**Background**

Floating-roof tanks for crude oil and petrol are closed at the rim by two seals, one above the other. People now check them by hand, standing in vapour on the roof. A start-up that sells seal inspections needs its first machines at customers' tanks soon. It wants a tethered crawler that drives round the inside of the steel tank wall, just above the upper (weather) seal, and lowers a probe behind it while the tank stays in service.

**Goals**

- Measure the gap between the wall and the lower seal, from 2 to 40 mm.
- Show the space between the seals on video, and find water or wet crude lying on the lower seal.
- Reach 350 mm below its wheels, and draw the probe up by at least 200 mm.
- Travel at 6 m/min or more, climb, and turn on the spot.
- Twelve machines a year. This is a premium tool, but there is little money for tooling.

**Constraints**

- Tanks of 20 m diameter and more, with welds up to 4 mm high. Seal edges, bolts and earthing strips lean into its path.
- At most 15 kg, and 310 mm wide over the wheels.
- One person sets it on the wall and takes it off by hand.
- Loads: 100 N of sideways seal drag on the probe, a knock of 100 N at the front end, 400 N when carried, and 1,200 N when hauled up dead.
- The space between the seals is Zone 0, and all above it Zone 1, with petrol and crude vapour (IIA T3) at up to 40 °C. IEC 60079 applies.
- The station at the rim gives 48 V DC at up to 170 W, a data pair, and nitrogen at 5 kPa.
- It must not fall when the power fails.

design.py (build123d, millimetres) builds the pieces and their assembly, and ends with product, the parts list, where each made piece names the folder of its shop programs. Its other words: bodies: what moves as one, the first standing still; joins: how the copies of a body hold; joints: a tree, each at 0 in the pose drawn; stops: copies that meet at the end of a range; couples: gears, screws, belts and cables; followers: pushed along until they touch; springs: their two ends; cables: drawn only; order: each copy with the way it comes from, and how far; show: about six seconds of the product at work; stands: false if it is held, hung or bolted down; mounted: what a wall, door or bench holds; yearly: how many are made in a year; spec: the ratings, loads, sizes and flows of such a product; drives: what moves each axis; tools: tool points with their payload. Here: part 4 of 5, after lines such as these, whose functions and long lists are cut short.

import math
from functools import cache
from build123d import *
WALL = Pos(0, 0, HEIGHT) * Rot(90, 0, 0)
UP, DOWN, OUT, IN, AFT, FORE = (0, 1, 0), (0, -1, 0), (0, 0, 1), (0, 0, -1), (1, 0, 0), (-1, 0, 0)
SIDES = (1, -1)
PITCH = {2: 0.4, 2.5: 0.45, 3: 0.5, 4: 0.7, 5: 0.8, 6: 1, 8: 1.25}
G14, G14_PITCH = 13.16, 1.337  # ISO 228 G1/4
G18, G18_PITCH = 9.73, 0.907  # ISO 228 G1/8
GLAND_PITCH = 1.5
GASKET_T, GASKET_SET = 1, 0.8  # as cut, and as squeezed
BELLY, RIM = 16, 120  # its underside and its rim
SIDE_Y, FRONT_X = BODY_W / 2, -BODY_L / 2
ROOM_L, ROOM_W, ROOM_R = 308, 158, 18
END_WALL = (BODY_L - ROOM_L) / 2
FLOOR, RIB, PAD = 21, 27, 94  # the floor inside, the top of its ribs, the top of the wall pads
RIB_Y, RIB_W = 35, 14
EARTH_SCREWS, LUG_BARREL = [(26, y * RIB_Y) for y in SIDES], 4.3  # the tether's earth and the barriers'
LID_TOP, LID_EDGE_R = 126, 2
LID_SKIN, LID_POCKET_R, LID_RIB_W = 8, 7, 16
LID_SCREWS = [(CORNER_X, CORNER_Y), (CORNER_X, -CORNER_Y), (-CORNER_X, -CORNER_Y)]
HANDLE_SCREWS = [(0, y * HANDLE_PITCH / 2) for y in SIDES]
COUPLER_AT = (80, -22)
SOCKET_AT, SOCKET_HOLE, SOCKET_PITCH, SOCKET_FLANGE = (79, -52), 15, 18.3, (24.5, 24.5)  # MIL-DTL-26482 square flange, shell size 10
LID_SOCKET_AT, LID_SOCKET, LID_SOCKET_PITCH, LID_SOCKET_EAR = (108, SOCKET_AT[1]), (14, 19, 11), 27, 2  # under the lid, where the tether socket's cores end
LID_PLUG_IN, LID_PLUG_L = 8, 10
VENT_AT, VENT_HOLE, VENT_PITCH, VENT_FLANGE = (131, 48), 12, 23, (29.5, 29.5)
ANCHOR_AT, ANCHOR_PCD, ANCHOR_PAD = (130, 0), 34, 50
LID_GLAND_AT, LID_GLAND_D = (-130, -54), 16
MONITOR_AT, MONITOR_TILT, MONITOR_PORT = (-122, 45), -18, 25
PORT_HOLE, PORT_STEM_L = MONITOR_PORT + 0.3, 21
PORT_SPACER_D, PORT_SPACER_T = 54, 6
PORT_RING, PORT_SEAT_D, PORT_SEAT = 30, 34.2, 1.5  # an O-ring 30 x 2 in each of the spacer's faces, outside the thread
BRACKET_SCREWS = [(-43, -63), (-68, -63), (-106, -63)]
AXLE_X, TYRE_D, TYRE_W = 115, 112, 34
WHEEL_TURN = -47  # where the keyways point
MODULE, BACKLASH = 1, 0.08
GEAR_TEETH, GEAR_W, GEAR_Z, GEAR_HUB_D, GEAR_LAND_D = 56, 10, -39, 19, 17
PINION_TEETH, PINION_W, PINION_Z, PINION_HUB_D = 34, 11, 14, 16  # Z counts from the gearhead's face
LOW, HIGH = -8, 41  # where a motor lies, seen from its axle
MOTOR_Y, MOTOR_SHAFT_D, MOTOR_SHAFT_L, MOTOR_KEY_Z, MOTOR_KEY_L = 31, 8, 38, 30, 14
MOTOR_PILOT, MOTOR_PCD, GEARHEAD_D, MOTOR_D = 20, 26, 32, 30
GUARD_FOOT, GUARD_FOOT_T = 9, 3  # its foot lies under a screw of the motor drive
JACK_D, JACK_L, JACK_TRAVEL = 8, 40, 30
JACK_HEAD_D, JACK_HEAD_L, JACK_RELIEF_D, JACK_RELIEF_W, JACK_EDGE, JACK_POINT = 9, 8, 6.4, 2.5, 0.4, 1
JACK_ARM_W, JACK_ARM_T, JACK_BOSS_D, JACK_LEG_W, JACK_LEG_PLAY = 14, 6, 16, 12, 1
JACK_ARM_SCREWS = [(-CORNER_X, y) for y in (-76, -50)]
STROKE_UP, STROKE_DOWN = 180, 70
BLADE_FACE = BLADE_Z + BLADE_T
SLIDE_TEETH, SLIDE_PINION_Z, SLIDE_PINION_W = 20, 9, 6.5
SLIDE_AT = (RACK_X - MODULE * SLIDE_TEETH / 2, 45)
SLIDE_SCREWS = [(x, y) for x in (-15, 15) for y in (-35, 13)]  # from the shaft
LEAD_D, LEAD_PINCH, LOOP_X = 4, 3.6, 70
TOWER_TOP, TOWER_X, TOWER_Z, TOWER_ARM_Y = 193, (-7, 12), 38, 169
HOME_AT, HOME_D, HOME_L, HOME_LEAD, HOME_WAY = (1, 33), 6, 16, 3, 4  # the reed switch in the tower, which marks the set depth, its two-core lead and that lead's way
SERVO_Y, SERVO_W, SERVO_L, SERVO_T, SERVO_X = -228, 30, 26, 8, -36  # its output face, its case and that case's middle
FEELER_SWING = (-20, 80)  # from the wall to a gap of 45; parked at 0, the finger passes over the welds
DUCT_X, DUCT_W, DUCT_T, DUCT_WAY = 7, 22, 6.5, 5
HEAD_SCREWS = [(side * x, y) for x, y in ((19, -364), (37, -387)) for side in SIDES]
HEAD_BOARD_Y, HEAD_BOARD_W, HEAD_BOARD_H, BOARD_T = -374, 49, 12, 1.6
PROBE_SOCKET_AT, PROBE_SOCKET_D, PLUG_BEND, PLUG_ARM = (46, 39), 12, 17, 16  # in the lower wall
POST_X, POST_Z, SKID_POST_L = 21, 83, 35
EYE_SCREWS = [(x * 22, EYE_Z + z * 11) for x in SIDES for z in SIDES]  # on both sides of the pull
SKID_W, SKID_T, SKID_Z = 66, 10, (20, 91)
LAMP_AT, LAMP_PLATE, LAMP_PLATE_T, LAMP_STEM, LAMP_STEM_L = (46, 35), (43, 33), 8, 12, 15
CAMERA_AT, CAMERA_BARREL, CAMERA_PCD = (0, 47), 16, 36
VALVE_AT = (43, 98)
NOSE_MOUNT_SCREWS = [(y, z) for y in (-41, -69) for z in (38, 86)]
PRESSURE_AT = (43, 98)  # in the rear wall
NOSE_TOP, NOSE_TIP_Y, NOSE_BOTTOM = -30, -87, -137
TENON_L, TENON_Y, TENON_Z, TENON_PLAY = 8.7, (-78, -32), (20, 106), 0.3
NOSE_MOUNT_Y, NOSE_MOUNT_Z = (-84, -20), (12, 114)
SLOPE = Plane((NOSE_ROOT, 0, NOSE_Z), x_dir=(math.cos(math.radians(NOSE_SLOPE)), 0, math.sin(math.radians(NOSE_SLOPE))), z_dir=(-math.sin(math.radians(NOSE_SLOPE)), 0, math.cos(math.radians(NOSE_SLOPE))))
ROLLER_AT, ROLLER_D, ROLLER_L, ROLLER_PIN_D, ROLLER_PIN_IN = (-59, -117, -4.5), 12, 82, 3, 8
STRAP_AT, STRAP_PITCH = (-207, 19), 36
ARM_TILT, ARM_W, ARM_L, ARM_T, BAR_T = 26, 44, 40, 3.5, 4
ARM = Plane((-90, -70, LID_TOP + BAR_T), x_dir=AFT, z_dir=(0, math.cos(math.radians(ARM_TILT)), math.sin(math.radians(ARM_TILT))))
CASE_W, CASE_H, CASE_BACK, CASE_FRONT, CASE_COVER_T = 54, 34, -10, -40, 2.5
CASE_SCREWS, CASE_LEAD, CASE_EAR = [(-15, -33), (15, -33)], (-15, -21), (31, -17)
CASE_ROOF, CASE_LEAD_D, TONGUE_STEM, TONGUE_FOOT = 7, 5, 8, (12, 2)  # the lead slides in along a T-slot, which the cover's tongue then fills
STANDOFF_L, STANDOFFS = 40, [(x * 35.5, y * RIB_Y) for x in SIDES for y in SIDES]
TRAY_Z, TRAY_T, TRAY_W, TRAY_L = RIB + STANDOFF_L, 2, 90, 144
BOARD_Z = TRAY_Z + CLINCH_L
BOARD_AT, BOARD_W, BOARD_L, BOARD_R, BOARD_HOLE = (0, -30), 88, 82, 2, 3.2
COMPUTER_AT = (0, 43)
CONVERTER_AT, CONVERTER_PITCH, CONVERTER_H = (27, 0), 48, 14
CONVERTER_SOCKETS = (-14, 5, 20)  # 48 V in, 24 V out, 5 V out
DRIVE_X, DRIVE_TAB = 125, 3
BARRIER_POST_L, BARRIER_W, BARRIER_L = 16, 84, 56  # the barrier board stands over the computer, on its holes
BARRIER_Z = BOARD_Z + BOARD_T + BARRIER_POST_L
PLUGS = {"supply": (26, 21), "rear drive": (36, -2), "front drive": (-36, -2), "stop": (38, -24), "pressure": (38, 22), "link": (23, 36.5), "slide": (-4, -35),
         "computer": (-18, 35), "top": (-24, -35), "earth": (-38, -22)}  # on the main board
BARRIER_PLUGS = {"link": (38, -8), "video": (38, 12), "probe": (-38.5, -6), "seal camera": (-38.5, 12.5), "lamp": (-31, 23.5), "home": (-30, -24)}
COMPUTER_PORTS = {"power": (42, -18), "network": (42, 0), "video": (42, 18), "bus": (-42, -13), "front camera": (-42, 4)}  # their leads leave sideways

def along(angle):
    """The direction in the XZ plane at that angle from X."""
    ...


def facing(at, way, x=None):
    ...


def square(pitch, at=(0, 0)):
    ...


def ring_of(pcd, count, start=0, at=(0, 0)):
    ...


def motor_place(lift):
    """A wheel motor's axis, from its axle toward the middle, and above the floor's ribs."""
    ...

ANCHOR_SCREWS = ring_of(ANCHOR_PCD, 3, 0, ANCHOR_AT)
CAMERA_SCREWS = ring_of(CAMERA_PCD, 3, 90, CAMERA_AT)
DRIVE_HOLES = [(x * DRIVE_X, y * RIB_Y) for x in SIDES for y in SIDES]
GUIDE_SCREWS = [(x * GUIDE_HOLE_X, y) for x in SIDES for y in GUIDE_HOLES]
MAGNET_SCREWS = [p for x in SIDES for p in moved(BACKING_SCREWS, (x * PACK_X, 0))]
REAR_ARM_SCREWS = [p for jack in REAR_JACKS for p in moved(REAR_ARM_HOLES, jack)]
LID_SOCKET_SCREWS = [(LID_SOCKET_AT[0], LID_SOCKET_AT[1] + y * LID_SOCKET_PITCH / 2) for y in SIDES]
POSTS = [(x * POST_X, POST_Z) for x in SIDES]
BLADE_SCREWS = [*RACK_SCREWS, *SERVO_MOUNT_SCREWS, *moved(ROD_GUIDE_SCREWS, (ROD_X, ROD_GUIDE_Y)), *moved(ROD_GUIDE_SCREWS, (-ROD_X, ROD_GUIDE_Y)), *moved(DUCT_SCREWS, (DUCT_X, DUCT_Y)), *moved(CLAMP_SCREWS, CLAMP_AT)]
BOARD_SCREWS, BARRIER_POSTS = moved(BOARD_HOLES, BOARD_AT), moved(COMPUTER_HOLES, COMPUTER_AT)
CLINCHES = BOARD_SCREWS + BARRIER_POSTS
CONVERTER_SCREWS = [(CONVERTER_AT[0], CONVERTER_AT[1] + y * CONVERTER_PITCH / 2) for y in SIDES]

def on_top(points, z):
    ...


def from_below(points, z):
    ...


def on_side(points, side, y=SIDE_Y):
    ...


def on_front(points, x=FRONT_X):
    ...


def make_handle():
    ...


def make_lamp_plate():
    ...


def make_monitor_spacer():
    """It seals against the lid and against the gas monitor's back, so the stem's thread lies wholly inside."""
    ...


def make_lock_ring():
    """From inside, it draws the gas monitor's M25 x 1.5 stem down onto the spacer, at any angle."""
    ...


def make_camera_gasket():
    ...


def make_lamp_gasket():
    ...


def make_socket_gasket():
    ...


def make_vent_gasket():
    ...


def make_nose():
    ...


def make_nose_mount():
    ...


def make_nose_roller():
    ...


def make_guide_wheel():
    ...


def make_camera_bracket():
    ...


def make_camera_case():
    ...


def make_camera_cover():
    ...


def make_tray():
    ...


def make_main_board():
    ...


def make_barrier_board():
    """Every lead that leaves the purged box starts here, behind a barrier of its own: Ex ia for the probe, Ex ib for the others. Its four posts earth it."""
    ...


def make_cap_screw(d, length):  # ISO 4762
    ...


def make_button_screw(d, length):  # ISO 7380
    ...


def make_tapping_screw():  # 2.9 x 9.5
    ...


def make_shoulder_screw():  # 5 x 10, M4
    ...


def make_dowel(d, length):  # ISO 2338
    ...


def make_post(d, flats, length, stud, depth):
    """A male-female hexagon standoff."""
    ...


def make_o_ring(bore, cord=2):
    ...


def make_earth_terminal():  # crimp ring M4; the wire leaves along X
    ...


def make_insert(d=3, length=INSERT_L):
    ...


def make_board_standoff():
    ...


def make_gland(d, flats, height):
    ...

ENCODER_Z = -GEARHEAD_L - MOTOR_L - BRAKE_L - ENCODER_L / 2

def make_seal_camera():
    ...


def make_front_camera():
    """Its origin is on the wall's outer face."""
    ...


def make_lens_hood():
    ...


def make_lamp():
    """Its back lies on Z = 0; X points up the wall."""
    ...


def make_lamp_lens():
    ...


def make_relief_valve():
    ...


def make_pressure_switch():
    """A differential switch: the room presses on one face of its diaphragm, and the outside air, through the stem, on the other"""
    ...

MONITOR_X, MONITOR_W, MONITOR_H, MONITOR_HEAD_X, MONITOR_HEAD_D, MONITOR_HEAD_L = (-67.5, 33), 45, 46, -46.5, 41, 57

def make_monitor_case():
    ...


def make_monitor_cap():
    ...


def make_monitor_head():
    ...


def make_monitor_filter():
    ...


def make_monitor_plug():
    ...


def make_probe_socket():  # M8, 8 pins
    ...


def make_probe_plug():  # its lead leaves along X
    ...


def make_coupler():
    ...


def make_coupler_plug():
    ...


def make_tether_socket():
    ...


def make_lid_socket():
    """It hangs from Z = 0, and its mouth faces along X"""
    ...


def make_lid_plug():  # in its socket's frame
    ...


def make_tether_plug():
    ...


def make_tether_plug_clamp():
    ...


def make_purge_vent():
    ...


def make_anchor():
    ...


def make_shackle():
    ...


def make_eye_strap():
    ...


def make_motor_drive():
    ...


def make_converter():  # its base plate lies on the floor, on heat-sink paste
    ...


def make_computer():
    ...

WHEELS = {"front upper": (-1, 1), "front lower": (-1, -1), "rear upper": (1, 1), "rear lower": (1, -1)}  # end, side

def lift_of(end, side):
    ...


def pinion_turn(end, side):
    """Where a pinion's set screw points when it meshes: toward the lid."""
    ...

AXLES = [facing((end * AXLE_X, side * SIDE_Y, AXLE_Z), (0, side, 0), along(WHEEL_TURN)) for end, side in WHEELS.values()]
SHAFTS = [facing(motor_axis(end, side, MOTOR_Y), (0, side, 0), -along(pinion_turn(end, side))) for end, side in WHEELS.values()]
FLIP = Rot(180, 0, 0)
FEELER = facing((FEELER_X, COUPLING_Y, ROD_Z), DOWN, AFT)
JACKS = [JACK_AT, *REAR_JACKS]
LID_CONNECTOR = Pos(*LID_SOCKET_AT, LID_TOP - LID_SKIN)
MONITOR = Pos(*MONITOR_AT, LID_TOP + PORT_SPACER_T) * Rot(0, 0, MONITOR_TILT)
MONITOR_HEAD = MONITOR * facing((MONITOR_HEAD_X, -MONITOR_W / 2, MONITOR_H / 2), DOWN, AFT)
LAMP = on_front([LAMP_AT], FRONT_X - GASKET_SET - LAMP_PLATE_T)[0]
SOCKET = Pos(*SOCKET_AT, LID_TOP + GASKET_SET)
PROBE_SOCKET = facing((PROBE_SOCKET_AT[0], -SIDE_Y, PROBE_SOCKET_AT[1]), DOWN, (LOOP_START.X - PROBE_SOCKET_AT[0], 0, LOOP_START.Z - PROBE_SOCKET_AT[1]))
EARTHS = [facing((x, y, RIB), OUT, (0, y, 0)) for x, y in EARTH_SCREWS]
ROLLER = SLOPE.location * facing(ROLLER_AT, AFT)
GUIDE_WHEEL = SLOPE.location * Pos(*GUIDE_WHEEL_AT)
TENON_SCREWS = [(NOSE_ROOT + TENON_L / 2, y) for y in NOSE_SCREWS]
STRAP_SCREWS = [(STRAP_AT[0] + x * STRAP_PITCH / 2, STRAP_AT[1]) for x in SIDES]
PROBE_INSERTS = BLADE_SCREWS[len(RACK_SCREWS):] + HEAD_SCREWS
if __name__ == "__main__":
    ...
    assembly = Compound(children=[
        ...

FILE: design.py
        *[WALL * p * make_button_screw(4, 16) for p in on_side(POSTS, -1, SIDE_Y + SKID_POST_L + SKID_T)],  # Skid screw
        WALL * PROBE_SOCKET * make_probe_socket(),  # Probe socket-1
        WALL * PROBE_SOCKET * make_probe_plug(),  # Probe plug-1
        WALL * make_nose_mount(),  # Nose mount-1
        *[WALL * p * make_button_screw(4, 10) for p in on_front(NOSE_MOUNT_SCREWS, FRONT_X - 3)],  # Nose mount screw
        WALL * make_nose(),  # Nose-1
        *[WALL * p * make_insert() for p in on_top(TENON_SCREWS, TENON_Z[1]) + from_below(TENON_SCREWS, TENON_Z[0])],  # Nose insert
        *[WALL * p * make_button_screw(3, 12) for p in on_top(TENON_SCREWS, NOSE_MOUNT_Z[1]) + from_below(TENON_SCREWS, NOSE_MOUNT_Z[0])],  # Nose screw
        WALL * ROLLER * make_nose_roller(),  # Nose roller-1
        *[WALL * ROLLER * turn * Pos(0, 0, ROLLER_L / 2 - ROLLER_PIN_IN) * make_dowel(ROLLER_PIN_D, 2 * ROLLER_PIN_IN) for turn in (Location(), FLIP)],  # Roller pin
        WALL * GUIDE_WHEEL * Pos(0, 0, 0.15) * make_guide_wheel(),  # Guide wheel-1
        WALL * GUIDE_WHEEL * make_insert(4, 6),  # Guide wheel insert-1
        WALL * GUIDE_WHEEL * make_shoulder_screw(),  # Guide wheel screw-1
        WALL * on_side([STRAP_AT], 1, NOSE_TOP)[0] * make_eye_strap(),  # Eye strap-1
        *[WALL * p * make_tapping_screw() for p in on_side(STRAP_SCREWS, 1, NOSE_TOP + 1.5)],  # Eye strap screw
        WALL * on_front([LAMP_AT])[0] * make_lamp_gasket(),  # Lamp gasket-1
        WALL * on_front([LAMP_AT], FRONT_X - GASKET_SET)[0] * make_lamp_plate(),  # Lamp plate-1
        WALL * LAMP * make_lamp(),  # Lamp-1
        WALL * LAMP * make_lamp_lens(),  # Lamp lens-1
        WALL * on_front([CAMERA_AT], FRONT_X + END_WALL + GASKET_T)[0] * make_camera_gasket(),  # Camera gasket-1
        WALL * on_front([CAMERA_AT])[0] * make_front_camera(),  # Front camera-1
        WALL * on_front([CAMERA_AT])[0] * make_lens_hood(),  # Lens hood-1
        *[WALL * p * make_button_screw(3, 10) for p in on_front(CAMERA_SCREWS)],  # Front camera screw
        WALL * on_front([VALVE_AT])[0] * make_relief_valve(),  # Relief valve-1
        WALL * facing((ROOM_L / 2, *PRESSURE_AT), FORE) * make_pressure_switch(),  # Pressure switch-1
        WALL * Pos(0, 0, LID_TOP) * make_handle(),  # Handle-1
        *[WALL * p * make_cap_screw(5, 16) for p in on_top(HANDLE_SCREWS, LID_TOP + 8)],  # Handle screw
        WALL * facing((*MONITOR_AT, LID_TOP - LID_SKIN), IN) * make_lock_ring(),  # Lock ring-1
        WALL * Pos(*MONITOR_AT, LID_TOP) * make_monitor_spacer(),  # Monitor spacer-1
        *[WALL * Pos(*MONITOR_AT, LID_TOP + z) * make_o_ring(PORT_RING) for z in (PORT_SPACER_T - PORT_SEAT / 2, PORT_SEAT / 2)],  # Monitor O-ring
        WALL * MONITOR * make_monitor_case(),  # Monitor case-1
        WALL * MONITOR * make_monitor_cap(),  # Monitor end cap-1
        WALL * MONITOR_HEAD * make_monitor_head(),  # Monitor head-1
        WALL * MONITOR_HEAD * make_monitor_filter(),  # Monitor filter-1
        WALL * MONITOR * facing((MONITOR_X[1] + 6, 0, MONITOR_H / 2), AFT, UP) * make_monitor_plug(),  # Monitor plug-1
        WALL * Pos(*COUPLER_AT, LID_TOP) * make_coupler(),  # Purge coupler-1
        WALL * Pos(*COUPLER_AT, LID_TOP) * make_coupler_plug(),  # Purge hose plug-1
        WALL * Pos(*SOCKET_AT, LID_TOP) * make_socket_gasket(),  # Socket gasket-1
        WALL * SOCKET * make_tether_socket(),  # Tether socket-1
        WALL * SOCKET * make_tether_plug(),  # Tether plug-1
        WALL * SOCKET * make_tether_plug_clamp(),  # Tether plug clamp-1

        WALL * LID_CONNECTOR * make_lid_socket(),  # Lid socket-1
        WALL * LID_CONNECTOR * make_lid_plug(),  # Lid plug-1
        *[WALL * p * make_button_screw(3, 6) for p in from_below(LID_SOCKET_SCREWS, LID_TOP - LID_SKIN - LID_SOCKET_EAR)],  # Lid socket screw
        WALL * Pos(*VENT_AT, LID_TOP) * make_vent_gasket(),  # Vent gasket-1
        WALL * Pos(*VENT_AT, LID_TOP + GASKET_SET) * make_purge_vent(),  # Purge vent-1
        *[WALL * SOCKET * p * make_button_screw(3, 6) for p in on_top(square(SOCKET_PITCH), 2)],  # Socket screw
        *[WALL * p * make_button_screw(3, 8) for p in on_top(square(VENT_PITCH, VENT_AT), LID_TOP + GASKET_SET + 4) + on_top(BRACKET_SCREWS, LID_TOP + BAR_T)],  # Lid fitting screw
        WALL * Pos(*ANCHOR_AT, LID_TOP) * make_anchor(),  # Tether anchor-1
        *[WALL * p * make_button_screw(5, 10) for p in on_top(ANCHOR_SCREWS, LID_TOP + 3)],  # Anchor screw
        WALL * facing((ANCHOR_AT[0], ANCHOR_AT[1] - 6.4, LID_TOP + 45), DOWN, OUT) * make_shackle(),  # Grip shackle-1
        WALL * Pos(*LID_GLAND_AT, LID_TOP) * make_gland(LID_GLAND_D, 19, 25),  # Lid gland-1
        WALL * make_camera_bracket(),  # Camera bracket-1
        WALL * ARM.location * make_camera_case(),  # Camera case-1
        WALL * ARM.location * make_seal_camera(),  # Seal camera-1
        WALL * ARM.location * facing((0, CASE_FRONT, 0), DOWN, AFT) * make_camera_cover(),  # Camera cover-1
        *[WALL * ARM.location * p * make_tapping_screw() for p in on_side([(x * CASE_EAR[0], CASE_EAR[1]) for x in SIDES], -1, CASE_COVER_T - CASE_FRONT)],  # Camera cover screw
        *[WALL * ARM.location * p * make_insert() for p in on_top(CASE_SCREWS, -ARM_T)],  # Camera case insert
        *[WALL * ARM.location * p * make_cap_screw(3, 8) for p in on_top(CASE_SCREWS, 0)],  # Camera case screw
        *[WALL * Pos(x * DRIVE_X, 0, RIB) * make_motor_drive() for x in SIDES],  # Motor drive
        *[WALL * p * make_cap_screw(4, 12) for p in on_top(DRIVE_HOLES, RIB + DRIVE_TAB + GUARD_FOOT_T)],  # Drive screw
        *[WALL * p * make_earth_terminal() for p in EARTHS],  # Earth terminal
        *[WALL * p * Pos(0, 0, 0.75) * make_cap_screw(4, 6) for p in EARTHS],  # Earth screw
        *[WALL * p * make_post(3, 5.5, STANDOFF_L, 6, 6) for p in on_top(STANDOFFS, RIB)],  # Tray post
        WALL * Pos(0, 0, TRAY_Z) * make_tray(),  # Tray-1
        *[WALL * p * make_board_standoff() for p in on_top(CLINCHES, TRAY_Z)],  # Board standoff
        *[WALL * p * make_button_screw(3, 6) for p in on_top(STANDOFFS, TRAY_Z + TRAY_T)],  # Tray screw
        WALL * Pos(*CONVERTER_AT, RIB) * make_converter(),  # Converter-1
        *[WALL * p * make_cap_screw(3, 20) for p in on_top(CONVERTER_SCREWS, RIB + CONVERTER_H)],  # Converter screw
        WALL * Pos(*BOARD_AT, BOARD_Z) * make_main_board(),  # Main board-1
        WALL * Pos(*COMPUTER_AT, BOARD_Z) * make_computer(),  # Computer-1
        *[WALL * p * make_post(3, 5.5, BARRIER_POST_L, 6, 6) for p in on_top(BARRIER_POSTS, BOARD_Z + BOARD_T)],  # Barrier post
        WALL * Pos(*COMPUTER_AT, BARRIER_Z) * make_barrier_board(),  # Barrier board-1
        *[WALL * p * make_button_screw(3, 6) for p in on_top(BOARD_SCREWS, BOARD_Z + BOARD_T) + on_top(BARRIER_POSTS, BARRIER_Z + BOARD_T)],  # Board screw
    ])


# ---------------------------------------------------------------- the product
def at(*point):
    """A point of the robot's frame, in the room's."""
    return [round(v, 3) for v in (WALL * Pos(*point)).position]


def way(direction, by=1):
    x, y, z = direction
    return [round(v * by, 4) for v in (x, -z, y)]


def some(piece, first=1, last=None):
    return [f"{piece}-{k}" for k in range(first, (last or first) + 1)]


def share(piece, k, each):
    """The copies of a piece that belong to the k-th of several like modules."""
    return some(piece, (k - 1) * each + 1, k * each)


def ones(*pieces):
    return [f"{piece}-1" for piece in pieces]


def made(material, finish):
    return {"material": material, "finish": finish}


def bought(name, finish, material, grams, *threads):
    return {"bought": name, "finish": finish, "material": material, "grams": grams, **({"threads": list(threads)} if threads else {})}


def screw(name):
    return {"bought": name, "finish": "stainless steel", "material": "stainless steel 304"}


def thread(male, d, start, end, pitch=None):
    return {"male": male, "d": d, "pitch": pitch or PITCH[d], "from": list(start), "to": list(end)}


def taps(d, points, z0, z1):
    return [thread(False, d, (x, y, z0), (x, y, z1)) for x, y in points]


def axial(male, d, z0, z1, pitch=None):
    return thread(male, d, (0, 0, z0), (0, 0, z1), pitch)


BRIGHT = made("aluminium 6061-T6", "aluminium")
BLACK = made("aluminium 6061-T6", "black anodised")
NYLON = made("PA12", "black plastic")
BRASS = made("brass C360", "brass")
WHEEL_MOTOR = "brushless gear motor 32 mm, 24 V 30 W 4000 rpm, planetary head 120:1, 6 N m, 7.5 peak, long keyed shaft 8 mm, with spring brake 24 V 0.06 N m and encoder"
SLIDE_MOTOR = "worm gear motor 24 V 20 rpm, 1.6 N m at 0.65 A, 58 x 40, self-locking, with encoder, long keyed shaft 8 mm"
SERVO = "thin servo 8 mm, potted, slow-geared, 3 to 5 V, 0.5 N m at its stall current of 0.25 A, coreless, 0.2 mH and 22 uF at most"  # it has no approval of its own, and counts as a part of the probe's Ex ia circuit
GAS_MONITOR = "gas and purge-flow monitor with check valve 1 kPa and flame arrester, intrinsically safe, M25 port, M12 socket"
LAMP_UNIT = "LED lamp 3 V 0.15 A, intrinsically safe Ex ib, sealed, on an M12 stem with its seal"
ANCHOR = "round pad eye 50 mm with captive link, 5 kN, stainless"
TETHER_PLUG = "circular cable plug shell 10, 7 pins, 60 V 7.5 A, with cable clamp"

# Tyres, guides and printed pieces are of antistatic grades, here named by their base material
made_pieces = {
    "Body": BRIGHT, "Lid": BRIGHT, "Lifting eye": BRIGHT, "Wheel hub": BRIGHT, "Bearing spacer": BRIGHT, "Low motor mount": BRIGHT, "High motor mount": BRIGHT, "Lock ring": BRIGHT,
    "Cartridge": BLACK, "Wheel rim": BLACK, "Blade": BLACK,
    "Axle": made("stainless steel 303", "stainless steel"),
    "Axle gear": made("aluminium 7075-T6", "dark grey anodised"),
    "Rack": made("aluminium 7075-T6", "black anodised"),
    "Motor pinion": made("alloy steel 42CrMo4", "blackened steel"), "Pinion carrier": BRIGHT,
    "Slide pinion": BRASS, "Feeler coupling": BRASS, "Feeler dog": BRASS,
    "Tyre": made("rubber NBR", "black rubber"),
    "Magnet backing": made("mild steel S235", "zinc steel"),
    "Magnet shim": made("brass C260", "brass"), "Magnet cover": made("brass C260", "brass"),
    "Blade guide": made("acetal (POM)", "black plastic"), "Skid": made("acetal (POM)", "black plastic"),
    "Guide wheel": made("acetal (POM)", "grey plastic"),
    "Lamp plate": made("acrylic", "black plastic"),
    **dict.fromkeys(["Slide gasket", "Camera gasket", "Lamp gasket", "Socket gasket", "Vent gasket"], made("rubber NBR", "black rubber")),
    "Slide bush": made("phosphor bronze", "bronze"), "Probe rod": made("phosphor bronze", "nickel"),
    "Feeler rod": made("stainless spring steel 301", "stainless steel"),  # it rubs at 0.12 m/s, too slowly to spark
    "Feeler spring": made("stainless spring steel 301", "stainless steel"),
    "Nose": made("PA12", "#8d98a5 plastic"),
    "Nose roller": made("aluminium 6061-T6", "grey anodised"),
    "Tray": made("aluminium 5052-H32", "aluminium"),
    **dict.fromkeys(["Main board", "Barrier board", "Probe board"], made("FR4", "green")),
    **dict.fromkeys(["Rod guide", "Cable duct", "Lead clamp"], made("PETG", "black plastic")),
    **dict.fromkeys(["Handle", "Tower", "Stopper", "Servo mount", "Sensor housing", "Blade shoe", "Nose mount", "Camera bracket", "Camera case", "Camera cover", "Low gear guard", "High gear guard"], NYLON),
    "Monitor spacer": BRIGHT, "Tail guide": made("acetal (POM)", "black plastic"), "Rod collar": made("stainless steel 303", "stainless steel"),
    **{arm: {**made("mild steel S235", finish), "threads": [axial(False, JACK_D, 0, JACK_ARM_T)]} for arm, finish in (("Jack arm", "black zinc steel"), ("Rear jack arm", "zinc steel"))},
    "Jack screw": {**BRASS, "threads": [axial(True, JACK_D, -JACK_RELIEF_W, -JACK_L)]},  # it strikes no sparks, and a nylon patch keeps it parked
}

bought_pieces = {
    "Lid O-ring": bought("O-ring 275 x 3, FKM", "black rubber", "rubber FKM", 11),
    "Cartridge O-ring": {"bought": "ORING 33x2", "material": "rubber FKM"},
    "Monitor O-ring": {"bought": "ORING 30x2", "material": "rubber FKM"},
    "Sensor window": bought("pane 30 x 12 x 2, borosilicate", "clear", "glass", 1.6),
    "Potting": bought("clear two-part epoxy potting resin, fuel-proof", "clear", "resin", 6),
    "Lead bung": bought("cable bung 10 x 8 for a lead of 3, FKM", "black rubber", "rubber FKM", 1.2),
    "Axle seal": bought("rotary shaft seal 12 x 22 x 7, type A, FKM", "black rubber", "rubber FKM", 4),
    "Slide seal": bought("rotary shaft seal 8 x 22 x 7, type A, FKM", "black rubber", "rubber FKM", 5),
    "Bearing outer ring": {"bought": "BEARING 6001"}, "Bearing inner ring": {"bought": "BEARING 6001"},
    "Pinion bearing outer ring": {"bought": "BEARING 6802"}, "Pinion bearing inner ring": {"bought": "BEARING 6802"},
    "Bore circlip": bought("bore circlip DIN 472 28 x 1.2, groove 29.4 x 1.3", "blackened spring steel", "spring steel", 1.8),
    "Shaft circlip": bought("shaft circlip DIN 471 12 x 1, groove 11.5 x 1.1", "blackened spring steel", "spring steel", 0.5),
    "Hub circlip": bought("shaft circlip DIN 471 10 x 1, groove 9.6 x 1.1", "blackened spring steel", "spring steel", 0.35),
    "Axle key": bought("parallel key DIN6885 A 4 x 4 x 12, steel C45", "bright steel", "steel C45", 1.4),
    "Hub key": bought("parallel key DIN6885 A 4 x 4 x 18, steel C45", "bright steel", "steel C45", 2.2),
    "Motor key": bought("parallel key DIN6885 A 3 x 3 x 14, steel C45", "bright steel", "steel C45", 0.9),
    "Slide key": bought("parallel key DIN6885 A 2 x 2 x 6, steel C45", "bright steel", "steel C45", 0.2),
    "Wheel gearhead": bought(WHEEL_MOTOR, "steel", "steel", 190, *taps(3, ring_of(MOTOR_PCD, 4, 45), 0, -6)),
    "Wheel motor": bought(WHEEL_MOTOR, "black paint", "steel", 120),
    "Wheel brake": bought(WHEEL_MOTOR, "zinc steel", "steel", 40),
    "Wheel encoder": bought(WHEEL_MOTOR, "black plastic", "PA6", 8),
    "Wheel motor shaft": bought(WHEEL_MOTOR, "steel", "steel", 22),
    "Slide gearbox": bought(SLIDE_MOTOR, "zinc alloy", "zinc alloy", 200, *taps(4, SLIDE_SCREWS, 0, 6)),
    "Slide motor": bought(SLIDE_MOTOR, "nickel", "steel", 160),
    "Slide motor shaft": bought(SLIDE_MOTOR, "steel", "steel", 18),
    "Servo": bought(SERVO, "dark grey paint", "aluminium", 11), "Servo spline": bought(SERVO, "steel", "steel", 1),
    "Wall magnet": bought("block magnet 40 x 40 x 6, neodymium N48H for 120 C, nickel-plated", "nickel", "neodymium", 72),
    "Feeler magnet": bought("ring magnet 8 x 3 x 6, magnetised across, neodymium N42", "nickel", "neodymium", 2),
    "Stopper magnet": {"bought": "MAGNET 6x3"}, "Home magnet": {"bought": "MAGNET 6x3"},
    "Home switch": bought("reed switch 6 x 16, potted, 30 V 0.1 A", "black plastic", "PA6", 2),
    "Probe camera": bought("sealed miniature camera 3.3 to 5 V, 60 mA, composite video, intrinsically safe Ex ia IIB T4 Ga (Ui 6 V, Ii 1 A, Pi 1.3 W, Ci 10 uF, Li 10 uH), lens 6 mm", "black plastic", "PA6", 3),
    "Seal camera": bought("sealed wide-angle camera module 3.3 to 5 V, 60 mA, composite video, intrinsically safe Ex ib", "black plastic", "PA6", 30),
    "Front camera": bought("navigation camera 5 V with M16 lens barrel", "black plastic", "aluminium", 28, *taps(3, ring_of(CAMERA_PCD, 3, -90), -END_WALL - GASKET_SET, -END_WALL - GASKET_SET - 4), axial(True, CAMERA_BARREL, 0, 16, 1)),
    "Lens hood": bought("ribbed lens hood M16 x 1 with window", "black plastic", "PA6", 8, axial(False, CAMERA_BARREL, 0, 17, 1)),
    "Lamp": bought(LAMP_UNIT, "black plastic", "PC", 55, axial(True, LAMP_STEM, 0, -LAMP_STEM_L, GLAND_PITCH)),
    "Lamp lens": bought(LAMP_UNIT, "clear", "PC", 1),
    "Relief valve": bought("flat relief valve G1/4 with captive seal, 15 kPa", "stainless steel", "stainless steel 316", 25, axial(True, G14, 0, -9, G14_PITCH)),
    "Pressure switch": bought("differential pressure switch, closes at 500 Pa over its filtered G1/8 reference port, with captive seal, 24 V 1 A", "brass", "brass", 35, axial(True, G18, 0, -6, G18_PITCH)),
    "Monitor case": bought(GAS_MONITOR, "aluminium", "aluminium", 280, axial(True, MONITOR_PORT, 0, -PORT_STEM_L, GLAND_PITCH)),
    "Monitor end cap": bought(GAS_MONITOR, "#1f6f9f plastic", "PA6", 15, thread(True, 12, (MONITOR_X[1] + 6, 0, MONITOR_H / 2), (MONITOR_X[1] + 16, 0, MONITOR_H / 2), 1)),
    "Monitor head": bought(GAS_MONITOR, "aluminium", "aluminium", 35),
    "Monitor filter": bought(GAS_MONITOR, "dark grey", "stainless steel 316", 50),
    "Monitor plug": bought("angled M12 plug, moulded on the monitor's lead, 60 V 4 A", "black plastic", "PA6", 14, axial(False, 12, 2, 10, 1)),
    "Purge coupler": bought("quick coupler socket 7.2, G1/4 with captive seal, 10 bar", "brass", "brass", 45, axial(True, G14, 0, -8, G14_PITCH)),
    "Purge hose plug": bought("quick coupler plug 7.2 with barb and ear clip, 10 bar", "stainless steel", "stainless steel 304", 35),
    "Tether socket": bought("circular flange socket shell 10, 7 pins, 60 V 7.5 A", "dark grey paint", "aluminium", 14, axial(True, 16, 2, 14, 1)),
    "Tether plug": bought(TETHER_PLUG, "dark grey paint", "aluminium", 20, axial(False, 16, 4, 14, 1)),
    "Tether plug clamp": bought(TETHER_PLUG, "nickel", "aluminium", 9),
    "Lid socket": bought("keyed socket with screw flange, 8 poles, 60 V 9 A", "white plastic", "PA6", 5),
    "Lid plug": bought("keyed plug with latch, 8 poles, 60 V 9 A", "white plastic", "PA6", 4),
    "Electrode sleeve": bought("heat-shrink sleeve 6 to 1.5, lined with adhesive, fuel-proof", "black rubber", "rubber FKM", 0.3),
    "Purge vent": bought("angled relief vent with square flange and flame arrester, 10 kPa", "black plastic", "PA6", 25),
    "Tether anchor": bought(ANCHOR, "stainless steel", "stainless steel 316", 85),
    "Grip shackle": bought(ANCHOR, "stainless steel", "stainless steel 316", 29),
    "Eye strap": bought("eye strap 44 mm, stainless", "stainless steel", "stainless steel 316", 4),
    "Lid gland": {"bought": "GLAND M16", "finish": "black plastic"},
    "Probe socket": bought("circular connector M8 A, 8 pins, panel, M12 x 1.5 with captive seal, 30 V 1.5 A", "nickel", "brass", 12, axial(True, PROBE_SOCKET_D, 0, -10, GLAND_PITCH), axial(False, 8, 0, 6, 1)),
    "Probe plug": bought("angled M8 plug, 8 pins, moulded on the probe's lead, 30 V 1.5 A", "black plastic", "PA6", 6, axial(True, 8, 0.5, 6, 1)),
    "Earth terminal": bought("insulated ring lug M4 for 1.5 mm2", "tin", "copper", 0.6),
    "Earth tag": bought("solder tag M3, straight", "tinned", "brass, tinned", 0.1),
    "Motor drive": bought("dual brushless servo drive 24 V, 2 x 5 A, with brake outputs and RS-485", "black anodised", "aluminium", 80),
    "Converter": bought("DC-DC converter 48 V to 24 V 250 W and 5 V 25 W, fused, cooled through its base plate", "black anodised", "aluminium", 70),
    "Computer": bought("single-board computer 5 V 8 W with inertial unit, two composite video inputs and single-pair Ethernet", "green", "FR4", 60),
    "Skid post": bought("male-female hexagon standoff M4 x 35 + 6, 7 across flats, aluminium", "aluminium", "aluminium", 4, axial(True, 4, 0, -6), axial(False, 4, SKID_POST_L, SKID_POST_L - 8)),
    "Tray post": bought("male-female hexagon standoff M3 x 40 + 6, 5.5 across flats, brass", "brass", "brass", 9, axial(True, 3, 0, -6), axial(False, 3, STANDOFF_L, STANDOFF_L - 6)),
    "Barrier post": bought("male-female hexagon standoff M3 x 16 + 6, 5.5 across flats, brass", "brass", "brass", 3.5, axial(True, 3, 0, -6), axial(False, 3, BARRIER_POST_L, BARRIER_POST_L - 6)),
    "Board standoff": {"bought": "STANDOFF M3x8"},
    "Guide wheel screw": bought("shoulder screw 5 x 10, M4, stainless", "stainless steel", "stainless steel 304", 4, axial(True, 4, -2, -8)),
    "Guide wheel insert": {"bought": "INSERT M4x6"},
    **dict.fromkeys(["Probe insert", "Stopper insert", "Nose insert", "Camera case insert"], {"bought": "INSERT M3x4"}),
    **{piece: screw(name) for piece, name in {
        "Lid screw": "ISO10642 M4x16", "Cartridge screw": "ISO4762 M4x10", "Hub set screw": "ISO4026 M4x4", "Rim screw": "ISO7380 M4x10", "Mount dowel": "ISO2338 3x10", "Mount screw": "ISO4762 M4x14",
        "Motor screw": "ISO10642 M3x16", "Pinion set screw": "ISO4026 M3x4", "Magnet screw": "ISO7380 M4x14", "Slide motor screw": "ISO10642 M4x16", "Guide screw": "ISO10642 M4x20", "Tail guide screw": "ISO10642 M4x14",
        "Blade screw": "ISO10642 M3x8", "Shoe screw": "ISO10642 M3x10", "Coupling set screw": "ISO4026 M2x2", "Stopper screw": "ISO4762 M3x16", "Tower screw": "ISO4762 M4x10", "Eye screw": "ISO4762 M4x14",
        "Skid screw": "ISO7380 M4x16", "Nose mount screw": "ISO7380 M4x10", "Nose screw": "ISO7380 M3x12", "Roller pin": "ISO2338 3x16", "Eye strap screw": "TAPPING 2.9x9.5",
        "Front camera screw": "ISO7380 M3x10", "Handle screw": "ISO4762 M5x16", "Lid fitting screw": "ISO7380 M3x8", "Anchor screw": "ISO7380 M5x10", "Camera cover screw": "TAPPING 2.9x9.5",
        "Camera case screw": "ISO4762 M3x8", "Drive screw": "ISO4762 M4x12", "Earth screw": "ISO4762 M4x6", "Socket screw": "ISO7380 M3x6", "Tray screw": "ISO7380 M3x6", "Board screw": "ISO7380 M3x6",
        "Long lid screw": "ISO4762 M4x40", "Lid socket screw": "ISO7380 M3x6", "Jack arm screw": "ISO7380 M4x12", "Earth tag screw": "ISO7380 M3x4", "Converter screw": "ISO4762 M3x20"}.items()},
}

# The printed pieces on the blade, with their first and last inserts
CARRIED = {"Servo mount-1": (1, 5), "Rod guide-1": (6, 7), "Rod guide-2": (8, 9), "Cable duct-1": (10, 11), "Lead clamp-1": (12, 13), "Sensor housing-1": (14, 17)}
JACK_ARMS = {"jack": "Jack arm-1", "upper rear jack": "Rear jack arm-1", "lower rear jack": "Rear jack arm-2"}
JACK_OFF, JACK_TURN = (360 * travel / PITCH[JACK_D] for travel in (JACK_TRAVEL - JACK_L - 1, JACK_TRAVEL))

bodies = {
    "chassis": ["Body-1"],
    "probe": [*ones("Blade", "Blade shoe", "Rack", "Servo", "Probe rod", "Sensor window", "Probe board", "Probe camera", "Stopper", "Stopper insert", "Stopper screw", "Stopper magnet"), *CARRIED,
              *ones("Potting", "Home magnet", "Earth tag", "Earth tag screw", "Electrode sleeve", "Feeler spring"), "Rod collar-2",
              *some("Blade screw", 1, len(BLADE_SCREWS)), *some("Shoe screw", 1, len(HEAD_SCREWS)), *some("Probe insert", 1, len(PROBE_INSERTS))],
    "slide pinion": ones("Slide motor shaft", "Slide pinion", "Slide key"),
    "servo": [*ones("Servo spline", "Feeler coupling"), *some("Coupling set screw", 1, 2)],
    "feeler": ones("Feeler rod", "Feeler dog", "Feeler magnet", "Rod collar"),
    "nose roller": ["Nose roller-1", *some("Roller pin", 1, 2)],
    "guide wheel": ["Guide wheel-1"],
    **{name: [f"Jack screw-{k}"] for k, name in enumerate(JACK_ARMS, 1)},
}
joints = [
    {"name": "probe", "type": "slide", "on": "chassis", "moves": "probe", "at": at(0, 0, BLADE_FACE), "axis": way(UP), "range": [-STROKE_DOWN, STROKE_UP]},
    {"name": "slide pinion", "type": "hinge", "on": "chassis", "moves": "slide pinion", "at": at(*SLIDE_AT, RIB), "axis": way(OUT)},
    *[{"name": name, "type": "hinge", "on": "probe", "moves": name, "at": at(*FEELER.position), "axis": way(DOWN), "range": list(FEELER_SWING)} for name in ("servo", "feeler")],
    {"name": "nose roller", "type": "hinge", "on": "chassis", "moves": "nose roller", "at": at(*ROLLER.position), "axis": way(SLOPE.x_dir)},
    {"name": "guide wheel", "type": "hinge", "on": "chassis", "moves": "guide wheel", "at": at(*GUIDE_WHEEL.position), "axis": way(SLOPE.z_dir)},
    *[{"name": name, "type": "screw", "on": "chassis", "moves": name, "at": at(*jack, BELLY), "axis": way(IN), "pitch": PITCH[JACK_D], "range": [JACK_OFF, JACK_TURN], "comes_out": True} for name, jack in zip(JACK_ARMS, JACKS)],
]
couples = [{"follows": "slide pinion", "drive": "probe", "ratio": 360 / (math.pi * MODULE * SLIDE_TEETH), "between": ["Slide pinion-1", "Rack-1"]}]
drives = [
    {"joint": "probe", "by": ["Slide gearbox-1", "Slide motor shaft-1"], "rated": 150, "peak": 200, "speed": 20, "brake": True},
    {"joint": "servo", "by": ["Servo-1", "Servo spline-1"], "rated": 0.2, "peak": 0.38, "speed": 80},  # its barrier passes 0.19 A at stall
]
# Screws and posts are set in a medium threadlocker, which is not listed
joins = [
    ["Slide seal-1", "Body-1", "press"], ["Slide bush-1", "Body-1", "press"], ["Feeler rod-1", "Feeler dog-1", "solder"], ["Feeler magnet-1", "Feeler rod-1", "glue"],
    ["Lamp lens-1", "Lamp-1", "glue"], ["Lamp-1", "Body-1", "glue"],  # threadlocker keeps the lamp upright
    ["Slide pinion-1", "Slide motor shaft-1", "glue"],  # a retainer that lets the shaft be pressed out again; the key drives
    ["Probe rod-1", "Servo mount-1", "glue"], ["Electrode sleeve-1", "Probe rod-1", "glue"], ["Sensor window-1", "Sensor housing-1", "glue"], ["Stopper magnet-1", "Stopper-1", "glue"], ["Home switch-1", "Tower-1", "glue"],
    ["Home switch-2", "Body-1", "glue"], ["Home magnet-1", "Servo mount-1", "glue"], ["Lead bung-1", "Body-1", "press"], ["Rod collar-1", "Feeler rod-1", "glue"], ["Rod collar-2", "Probe rod-1", "glue"],
    *[[copy, "Potting-1", "glue"] for copy in ones("Sensor housing", "Probe board", "Probe camera")],
    ["Stopper-1", "Rack-1", "clamp"], ["Guide wheel insert-1", "Nose-1", "press"], ["Camera case insert-1", "Camera cover-1", "press"], ["Camera case insert-2", "Camera case-1", "press"],
    ["Grip shackle-1", "Tether anchor-1", "linked"], ["Purge hose plug-1", "Purge coupler-1", "snap"], ["Lid plug-1", "Lid socket-1", "snap"],
    *[[copy, piece, "press"] for piece, span in CARRIED.items() for copy in some("Probe insert", *span)],
    *[[copy, piece, "press"] for small, count, piece in (("Stopper insert", 1, "Stopper-1"), ("Nose insert", 4, "Nose-1"), ("Roller pin", 2, "Nose roller-1"),
                                                         ("Board standoff", len(CLINCHES), "Tray-1"), ("Mount dowel", 8, "Body-1")) for copy in some(small, 1, count)],
    *[[copy, f"Magnet backing-{k}", "glue"] for k in (1, 2) for copy in share("Wall magnet", k, 3)],
]


def put(copies, direction=None, travel=40):
    copies = [copies] if isinstance(copies, str) else copies
    return {"put": copies, **({"from": way(direction), "travel": travel} if direction is not None else {})}


def led(copies, *moves):
    """A step of several straight moves, from the place outward."""
    return {"put": [copies] if isinstance(copies, str) else copies, "path": [way(move) for move in moves]}


def group(name, *steps):
    return {"group": name, "steps": list(steps)}


trains, guards, wheels = {LOW: [], HIGH: []}, {LOW: [], HIGH: []}, []
for k, (name, (end, side)) in enumerate(WHEELS.items(), 1):
    outward, inward, lift = (0, side, 0), (0, -side, 0), lift_of(end, side)
    axle, gear, pinion, shaft, hub, rim, gear_key, hub_key = (f"{piece}-{k}" for piece in ("Axle", "Axle gear", "Motor pinion", "Wheel motor shaft", "Wheel hub", "Wheel rim", "Axle key", "Hub key"))
    mount, guard = (f"{'Low' if lift == LOW else 'High'} {piece}-{1 + (end > 0)}" for piece in ("motor mount", "gear guard"))
    inner, outer = (share(piece, k, 2) for piece in ("Bearing inner ring", "Bearing outer ring"))
    clips, cup = [f"Shaft circlip-{k}", f"Hub circlip-{k}"], [f"Pinion bearing {ring} ring-{k}" for ring in ("outer", "inner")]
    bodies[f"{name} wheel"] = [axle, gear, hub, rim, f"Tyre-{k}", f"Hub set screw-{k}", gear_key, hub_key, *clips, *inner, *share("Rim screw", k, 4)]
    bodies[f"{name} motor"] = [shaft, pinion, cup[0], f"Motor key-{k}", f"Pinion set screw-{k}"]
    joints += [{"name": f"{name} wheel", "type": "hinge", "on": "chassis", "moves": f"{name} wheel", "at": at(*AXLES[k - 1].position), "axis": way(UP)},
               {"name": f"{name} motor", "type": "hinge", "on": "chassis", "moves": f"{name} motor", "at": at(*SHAFTS[k - 1].position), "axis": way(UP)}]
    couples.append({"follows": f"{name} motor", "drive": f"{name} wheel", "ratio": -GEAR_TEETH / PINION_TEETH, "between": [pinion, gear]})
    drives.append({"joint": f"{name} wheel", "by": [f"Wheel gearhead-{k}", shaft], "rated": 8, "peak": 12, "speed": 120, "brake": True})  # a turn on the spot takes 9.4 N m times the friction
    joins += [[f"Tyre-{k}", rim, "overmould"], [f"Axle seal-{k}", f"Cartridge-{k}", "press"], [f"Bore circlip-{k}", f"Cartridge-{k}", "snap"], [cup[0], pinion, "press"],
              *[[ring, axle, "press"] for ring in inner], *[[clip, axle, "snap"] for clip in clips]]
    trains[lift] += [
        group(f"pinion {k}", put(pinion), put(cup, inward)),
        group(f"motor {k}", put(mount), put([f"Wheel {part}-{k}" for part in ("gearhead", "motor", "brake", "encoder", "motor shaft")], inward, 50), put(f"Pinion carrier-{k}", outward), put(share("Motor screw", k, 4), outward),
              put(f"Motor key-{k}", -along(pinion_turn(end, side)), 10), put(f"@pinion {k}", outward), put(f"Pinion set screw-{k}", along(pinion_turn(end, side)), 20)),
        {**put(f"@motor {k}", OUT, 110), "aside": {gear: way(Vector(end, 0, -0.8 * (lift == HIGH)), 3)}}, put(share("Mount screw", k, 2), OUT, 100),  # the gear still lies loose
        group(f"axle {k}", put(axle), put([inner[0], outer[0]], outward, 60), put(f"Bearing spacer-{k}", inward), put([inner[1], outer[1]], inward), put(gear_key, along(WHEEL_TURN), 10)),
        group(f"cartridge {k}", put(f"Cartridge-{k}"), put(f"Axle seal-{k}", inward), put(f"@axle {k}", inward, 80), put(f"Bore circlip-{k}", inward, 25), put(f"Cartridge O-ring-{k}", inward, 45)),
        put(f"@cartridge {k}", outward, 60), put(share("Cartridge screw", k, 4), outward), led(clips[0], (0, -side * 6, 0), (0, 0, 90))]
    guards[lift] += [put(guard, OUT, 110), put(f"Drive screw-{1 + DRIVE_HOLES.index((end * DRIVE_X, side * RIB_Y))}", OUT, 100)]
    wheels += [
        group(f"wheel {k}", put(rim), put(f"Tyre-{k}", outward), put(hub, inward), put(share("Rim screw", k, 4), outward)),
        put(hub_key, along(WHEEL_TURN), 10), put(f"@wheel {k}", outward), put(f"Hub set screw-{k}", -along(WHEEL_TURN), 10), put(clips[1], outward, 25)]

order = [
    put("Body-1"), put(some("Mount dowel", 1, 8) + some("Tray post", 1, 4), OUT, 110),
    put("Slide bush-1", IN), put("Lamp gasket-1", FORE), put("Lamp plate-1", FORE), put(ones("Lamp", "Lamp lens"), FORE),
    group("front camera", put("Front camera-1"), put("Camera gasket-1", FORE)), led("@front camera", (30, 0, 0), (0, 0, 110)), put(some("Front camera screw", 1, 3), FORE), put(ones("Lens hood", "Relief valve"), FORE), put("Probe socket-1", DOWN),
    put([*some("Earth terminal", 1, 2), "Home switch-2"], OUT, 110), put(some("Earth screw", 1, 2), OUT, 110),
    put("Converter-1", OUT, 100), put(some("Converter screw", 1, 2), OUT, 100), put(some("Axle gear", 1, 4), OUT, 110),
    *trains[LOW], put(some("Motor drive", 1, 2), OUT, 100), *guards[LOW], *trains[HIGH], *guards[HIGH],
    put("Slide seal-1", OUT, 110), put("Slide gasket-1", OUT, 110), put(ones("Slide gearbox", "Slide motor", "Slide motor shaft"), OUT, 120), put(some("Slide motor screw", 1, 4), IN), put("Slide key-1", AFT, 10), put("Slide pinion-1", IN),
    led("Pressure switch-1", (-10, 0, 0), (0, 0, 50)),
    group("tower", put("Tower-1"), put("Home switch-1", UP)), put("Lead bung-1", UP), put("@tower", UP), put(some("Tower screw", 1, 2), UP),
    group("tray", put("Tray-1"), put(some("Board standoff", 1, len(CLINCHES)), IN, 15)),
    put("@tray", OUT, 80), put(some("Tray screw", 1, 4), OUT, 60), put(ones("Main board", "Computer"), OUT, 60),
    put(some("Barrier post", 1, len(BARRIER_POSTS)), OUT, 60), put("Barrier board-1", OUT), put(some("Board screw", 1, len(CLINCHES)), OUT, 60),
    group("camera cover", put("Camera cover-1"), put("Camera case insert-1", ARM.z_dir)),
    group("seal camera", put("Camera case-1"), put("Camera case insert-2", ARM.z_dir), put("Seal camera-1", -ARM.y_dir), put("@camera cover", -ARM.y_dir), put(some("Camera cover screw", 1, 2), -ARM.y_dir),
          put("Camera bracket-1", ARM.z_dir), put(some("Camera case screw", 1, 2), ARM.z_dir)),
    group("monitor", put([f"Monitor {part}-1" for part in ("case", "end cap", "head", "filter")]), put("Monitor O-ring-1", IN), put("Monitor spacer-1", IN), put("Monitor O-ring-2", IN)),
    group("lid", put("Lid-1"), put("Lid O-ring-1", IN, 15), put(ones("Socket gasket", "Vent gasket"), OUT), put(ones("Handle", "Tether socket", "Purge vent"), OUT), put(ones("Tether anchor", "Grip shackle"), OUT), put("Purge coupler-1", OUT),
          put("Lid gland-1", OUT), put("@seal camera", OUT), put(some("Handle screw", 1, 2) + some("Anchor screw", 1, 3) + some("Socket screw", 1, 4) + some("Lid fitting screw", 1, 7), OUT, 60),
          put("@monitor", OUT), put("Lock ring-1", IN), put("Lid socket-1", IN), put(some("Lid socket screw", 1, 2), IN), put("Lid plug-1", AFT, 15)),
    put("@lid", OUT), put(some("Lid screw", 1, len(LID_SCREWS)), OUT), put("Long lid screw-1", IN, 120),  # the lid goes on fully dressed: held over the box, it takes the harness's one plug, and its camera's lead plugs into the top board
    put("Lifting eye-1", UP), put(some("Eye screw", 1, len(EYE_SCREWS)), UP),
    *[group(piece, put(piece), put(some("Probe insert", *span), IN), *([put("Home magnet-1", OUT)] if "Servo" in piece else [])) for piece, span in CARRIED.items()],
    group("eye of the probe", put("Probe board-1"), put("Probe camera-1", UP)),
    group("sensor head", put("@Sensor housing-1"), put("Sensor window-1", IN), put("@eye of the probe", IN), {"put": ["Potting-1"], "in_place": "poured"}),
    group("rod", put("Feeler rod-1"), put("Feeler magnet-1", UP, 150), put("Rod collar-1", UP), put("Feeler spring-1", UP), put("Feeler dog-1", UP)),
    group("feeler", put(ones("Servo", "Servo spline")), put("Feeler coupling-1", DOWN), put("Coupling set screw-1", OUT), put("Coupling set screw-2", FORE), put("@rod", DOWN)),
    group("electrode", put("Probe rod-1"), put("Rod collar-2", UP), put("Electrode sleeve-1", UP)),
    group("probe", put("Blade-1"), put("Rack-1", OUT), put("Earth tag-1", OUT), put("Earth tag screw-1", OUT), put("Blade shoe-1", DOWN, 140), put("@feeler", OUT), put("@electrode", OUT), *[put(f"@{piece}", OUT) for piece in list(CARRIED)[:-1]], put("@sensor head", OUT),
          put(some("Blade screw", 1, len(BLADE_SCREWS)), IN), put(some("Shoe screw", 1, len(HEAD_SCREWS)), IN)),
    put("Tail guide-1", IN), put(["Tail guide screw-1", f"Guide screw-{len(GUIDE_SCREWS) + 1}"], IN),
    put("@probe", IN), put("Probe plug-1", DOWN, 12), put("Blade guide-1", AFT, 20), put("Blade guide-2", FORE, 20), put(some("Guide screw", 1, len(GUIDE_SCREWS)), IN),
    group("stopper", put("Stopper-1"), put("Stopper insert-1", FORE), put("Stopper magnet-1", DOWN)), put("@stopper", UP), put("Stopper screw-1", AFT),
    put(some("Skid post", 1, 2), DOWN), put("Skid-1", DOWN), put(some("Skid screw", 1, 2), DOWN),
    *wheels,

    group("nose", put("Nose-1"), put(some("Nose insert", 1, 2), OUT), put(some("Nose insert", 3, 4), IN), put(ones("Guide wheel insert", "Nose roller"), SLOPE.z_dir), put("Roller pin-1", SLOPE.x_dir, 30),
          led("Roller pin-2", -SLOPE.x_dir * 14, (0, 0, -80)), put("Guide wheel-1", SLOPE.z_dir), put("Guide wheel screw-1", SLOPE.z_dir), put("Eye strap-1", UP), put(some("Eye strap screw", 1, 2), UP)),
    put("Nose mount-1", FORE), put(some("Nose mount screw", 1, 4), FORE), put("@nose", FORE), put(some("Nose screw", 1, 2), OUT, 14), put(some("Nose screw", 3, 4), IN),
    *[group(name, put(arm), put(bodies[name], OUT, 45)) for name, arm in JACK_ARMS.items()],
    *[put(f"@{name}", IN, 50) for name in JACK_ARMS], put(some("Jack arm screw", 1, len(JACK_ARM_SCREWS + REAR_ARM_SCREWS)), IN),
    *[group(f"magnets {k}", put(f"Magnet backing-{k}"), put(share("Wall magnet", k, 3), IN), put(f"Magnet cover-{k}", IN)) for k in (1, 2)],
    put(some("Magnet shim", 1, 4), IN), put("@magnets 1", IN), put("@magnets 2", IN), put(some("Magnet screw", 1, len(MAGNET_SCREWS)), IN),
    put("Monitor plug-1", Plane(MONITOR).x_dir, 12), put(ones("Tether plug", "Tether plug clamp"), OUT), put("Purge hose plug-1", OUT),
]


def cable(d, finish, stations, moving=0):
    """Stations are (point, direction); the last few of them may ride on the probe."""
    fixed = len(stations) - moving
    return {"d": d, "finish": finish, "through": [["chassis" if k < fixed else "probe", at(*p), way(t.normalized())] for k, (p, t) in enumerate(stations)]}


def bent(radius, *corners):
    """Straight runs that round their corners."""
    points = [Vector(p) for p in corners]
    stations = [(points[0], points[1] - points[0])]
    for before, corner, after in zip(points, points[1:], points[2:]):
        into, onward = (corner - before).normalized(), (after - corner).normalized()
        reach = radius * math.tan(math.radians(into.get_angle(onward) / 2))
        if (corner - into * reach - stations[-1][0]).dot(into) > 1:
            stations.append((corner - into * reach, into))
        stations.append((corner + onward * reach, onward))
    return stations + [(points[-1], onward)] * ((points[-1] - stations[-1][0]).dot(onward) > 0.1)


def hung(*points, start=None, end=None):
    """A free curve through points."""
    points = [Vector(p) for p in points]
    runs = [(b - a).normalized() for a, b in zip(points, points[1:])]
    return list(zip(points, [Vector(start or runs[0]), *(a + b for a, b in zip(runs, runs[1:])), Vector(end or runs[-1])]))


def arch(d, finish, start, end, height, *between):
    """A lead that rises from one socket and drops into another."""
    return cable(d, finish, bent(BEND * d, start, (*start[:2], height), *between, (*end[:2], height), end))


def plug(name):
    return (BOARD_AT[0] + PLUGS[name][0], BOARD_AT[1] + PLUGS[name][1], BOARD_Z + BOARD_T)


def barrier(name):
    return (COMPUTER_AT[0] + BARRIER_PLUGS[name][0], COMPUTER_AT[1] + BARRIER_PLUGS[name][1], BARRIER_Z + BOARD_T)


def port(name, out=0):
    """A socket of the computer, or a point that far out of it."""
    x, y = COMPUTER_PORTS[name]
    return (COMPUTER_AT[0] + x + math.copysign(out, x), COMPUTER_AT[1] + y, BOARD_Z + 7)


def over(point, z):
    return (*point[:2], z)


def lead(d, finish, *corners):
    return cable(d, finish, bent(BEND * d, *corners))


def harness(d, finish, y, x, back, *corners):
    """A lead from the lid's plug, round a loop that lets the lid be lifted by 100."""
    return lead(d, finish, (PLUG_TAIL, y, HARNESS_Z), (x, y, HARNESS_Z), (x, back, HARNESS_Z), *corners)


def grip_wire(hand, phase):
    """One wire of the mesh grip, wound round the tether."""
    path, points = Edge.make_spline([Vector(p) for p in TETHER[GRIP_FROM:]]), []
    for k in range(GRIP_STEPS + 1):
        u = GRIP_SHARE * k / GRIP_STEPS
        across = Plane(path @ u, x_dir=(path % u).cross(Vector(1, 1, 0)), z_dir=path % u)
        points.append(across.from_local_coords((*ring_of(TETHER_D + 1, 1, phase + hand * 45 * k)[0], 0)))
    return hung(*points)


BEND = 3.3  # radius over diameter
TETHER_D, GRIP_FROM, GRIP_STEPS, GRIP_SHARE = 19, 9, 18, 0.72
TETHER = [(157, 34, 330), (166, 60, 270), (151, 103, 200), (115, 148, 140), (72, 182, 90), (39, 198, 50), (25, 188, 26), (23, 162, 24), (22, 141, 42), (6, 125, 58), (-2, 109, 85), (-3, 99, 120), (15, 82, 143), (44, 63, 154), (80, 41, 168), (117, 20, 184)]
BREAKOUT, GRIP_END, FERRULE_FROM = TETHER[-1], (66, 46, 151), (30, 72, 149)
SOCKET_PINS = [(x, y, SOCKET.position.Z - 7) for x, y in ring_of(8.5, 4, 20, SOCKET_AT)]
PLUG_TAIL, HARNESS_Z = LID_SOCKET_AT[0] + LID_SOCKET[0] / 2 + LID_PLUG_L, 110
LUGS = [(p * Pos(17, 0, LUG_BARREL / 2)).position for p in EARTHS]
PLUG_MOUTH = [(x, y, SOCKET.position.Z + 48) for x, y in ring_of(4.5, 2, 90, SOCKET_AT)]
INLET, OUTLET_24, OUTLET_5 = ((CONVERTER_AT[0] + 21.5, y, RIB + CONVERTER_H - 2) for y in CONVERTER_SOCKETS)
LOW_X, HIGH_X = (AXLE_X - motor_place(lift)[0] for lift in (LOW, HIGH))
LOW_Z, HIGH_Z = (RIB + motor_place(lift)[1] for lift in (LOW, HIGH))
TAIL_Y, LUG_Z = -MOTOR_Y - ENCODER_Z, RIB + LUG_BARREL / 2
SPOUT = ARM.from_local_coords((*CASE_LEAD, -ARM_T - CASE_ROOF))
LOOP_Y, LOOP_Z, DUCT_Z = -35, BLADE_FACE + LEAD_D / 2, BLADE_FACE + DUCT_WAY / 2
WAY_Y, JACKET_END = SERVO_Y + SERVO_L - 3, TOWER_TOP - HOME_L - 12
MONITOR_LEAD = hung((MONITOR * Pos(MONITOR_X[1] + 30, 20, MONITOR_H / 2)).position, (-42, 51, 163), (-20, 42, 172), (27, 29, 180), (92, 9, 184), (130, -14, 194), (141, 0, 202), BREAKOUT, start=Plane(MONITOR).y_dir)
GREY, RED, BLUE, GREEN, RUBBER = "grey plastic", "#7d1420 plastic", "#27465f plastic", "#9ab52b plastic", "black rubber"

# Rails
#   48 V, 3.5 A peak: from the rim's fused supply, down the tether's red lead, through the tether socket and the lid's plug to the converter
#   Earth: from the tank, down the red lead's third core, through both to its own screw in the body; from a second screw to the main board, by two cores to the barrier board, which its four posts also tie to tray and body, and on by the probe lead to the blade's tag
#   24 V, 6.3 A peak: from the converter to the main board, whose fuse F1 feeds relay K1 and the board's 5 V; the stop loop has its own fuse of 100 mA
#   24 V switched: from K1 to both motor drives (2.6 A each, 3.8 A peak, and capped at 5.2 A together), the slide motor's bridge (0.65 A) and the regulator U5
#   5 V, 5 A: from the converter to the computer and the front camera, which stay inside the purged box
#   5 V, 0.5 A, fused: from the main board's regulator to its controller and the slide's encoder
#   5 V switched, 0.5 A: from U5 to the barrier board, which feeds all that lies outside. Each lead has one supply: a fuse, zeners (5.9 V at most) and a resistor rated for a dead short
#     Probe, between the seals in Zone 0, Ex ia: three zeners and 7.5 ohm; 0.1 A, and 0.3 A with the servo stalled. All its cores together give 0.83 A and 1.3 W into any fault
#       Head, servo, electrode and lead are one apparatus; three more zeners on the probe board take what the servo's motor gives back
#     Above the seals in Zone 1, Ex ib, two zeners each. Seal camera, 60 mA: 15 ohm, 0.6 W. Lamp, 0.15 A: 12 ohm, 0.7 W
#     Each signal passes 10 k and three zeners (the tower's switch two); each video line ends in three resistors, together 75 ohm, and passes 3.3 k to a buffer
#     The unprotected side may rise to 60 V. Protected copper lies 3 from it, and 1.5 from each other circuit
# Users
#   Wheel motors, brakes and encoders: one lead each from the motor drive at their end; the drives take orders by RS-485, and the main board's controller caps them at 125 W together. With the probe down they stop at 100 N over their running push
#   Slide motor and encoder: the main board's bridge U4, limited to 0.8 A or 200 N, and pulsed to 80 N on the way down, which the feeler bears; by the slide lead. Its worm holds the blade
#   Servo, feeler's angle sensor, probe rod, probe lights and probe camera: the barrier board, by the probe socket, the probe lead and its rolling loop
#   Lamp, seal camera and the tower's switch: the barrier board, one lead each. Both outside cameras go on to the computer's video inputs
#   The floor's switch: the main board. Front camera: the computer
#   Gas monitor: the rim's barrier, by the grey lead; without flow through it the rim cuts the 48 V. Data: the blue lead, through the tether socket and the lid's plug to the computer
#   Stop button, at the rim: by the blue lead's second pair, in series with the pressure switch and K1's coil. Either one drops wheels, slide and all that lies outside, and the brakes close.
#     K1 holds itself, and stays out until the operator resets it; the button's second contact cuts the 48 V at the rim
# Purge: nitrogen at 5 kPa enters at the coupler, sweeps the box and leaves by the monitor (1 kPa); the vent (10 kPa) and the front valve (15 kPa) only relieve
# Heat: a lap takes about 60 W, which warms the box by 25 K; the main board's thermistor cuts the drives back from 70 C
cables = [
    cable(TETHER_D, RUBBER, hung(*TETHER)),
    *[cable(0.9, "stainless steel", grip_wire(hand, phase)) for hand in SIDES for phase in range(0, 360, 90)],
    *[cable(2, "stainless steel", hung((GRIP_END[0], GRIP_END[1] + 4 * k, GRIP_END[2] + 8 * k), (98, 19 + 5 * k, 163 + 3 * k), (ANCHOR_AT[0], ANCHOR_AT[1] - 14, LID_TOP + 45 + 2 * k))) for k in (0, 1)],  # the grip's eye
    cable(TETHER_D + 3, "#8a7a5c paint", hung(FERRULE_FROM, TETHER[-3], start=Vector(TETHER[-3]) - Vector(TETHER[-4]), end=Vector(TETHER[-2]) - Vector(TETHER[-4]))),  # the grip's ferrule
    cable(12, "#ff5a1e plastic", hung(BREAKOUT, (144, 11, 205), (159, -7, 232), (152, -23, 254), (128, -33, 260), (96, -28, 243), (*COUPLER_AT, LID_TOP + 82), end=IN)),  # purge hose
    cable(4, GREY, MONITOR_LEAD),
    cable(6.5, "white plastic", MONITOR_LEAD[1:3]),  # its marker sleeve
    cable(4, RED, hung(BREAKOUT, (127, -4, 197), (119, -39, 210), (127, -68, 224), (136, -75, 242), (126, -55, 244), (104, -40, 216), (82, -47, 192), PLUG_MOUTH[0], end=IN)),
    cable(4.5, BLUE, hung(BREAKOUT, (130, 2, 196), (129, -33, 208), (142, -58, 226), (137, -68, 246), (115, -66, 236), (86, -56, 198), PLUG_MOUTH[1], end=IN)),
    *[lead(2, finish, pin, over(pin, 112.5), (LID_SOCKET_AT[0] - LID_SOCKET[0] / 2, pin[1], 112.5)) for pin, finish in zip(SOCKET_PINS, (RED, GREY, BLUE, GREEN))],  # the tether socket's cores
    harness(2.5, GREY, -45.5, 134, -28, (62, -28, HARNESS_Z), over(plug("stop"), HARNESS_Z), plug("stop")),
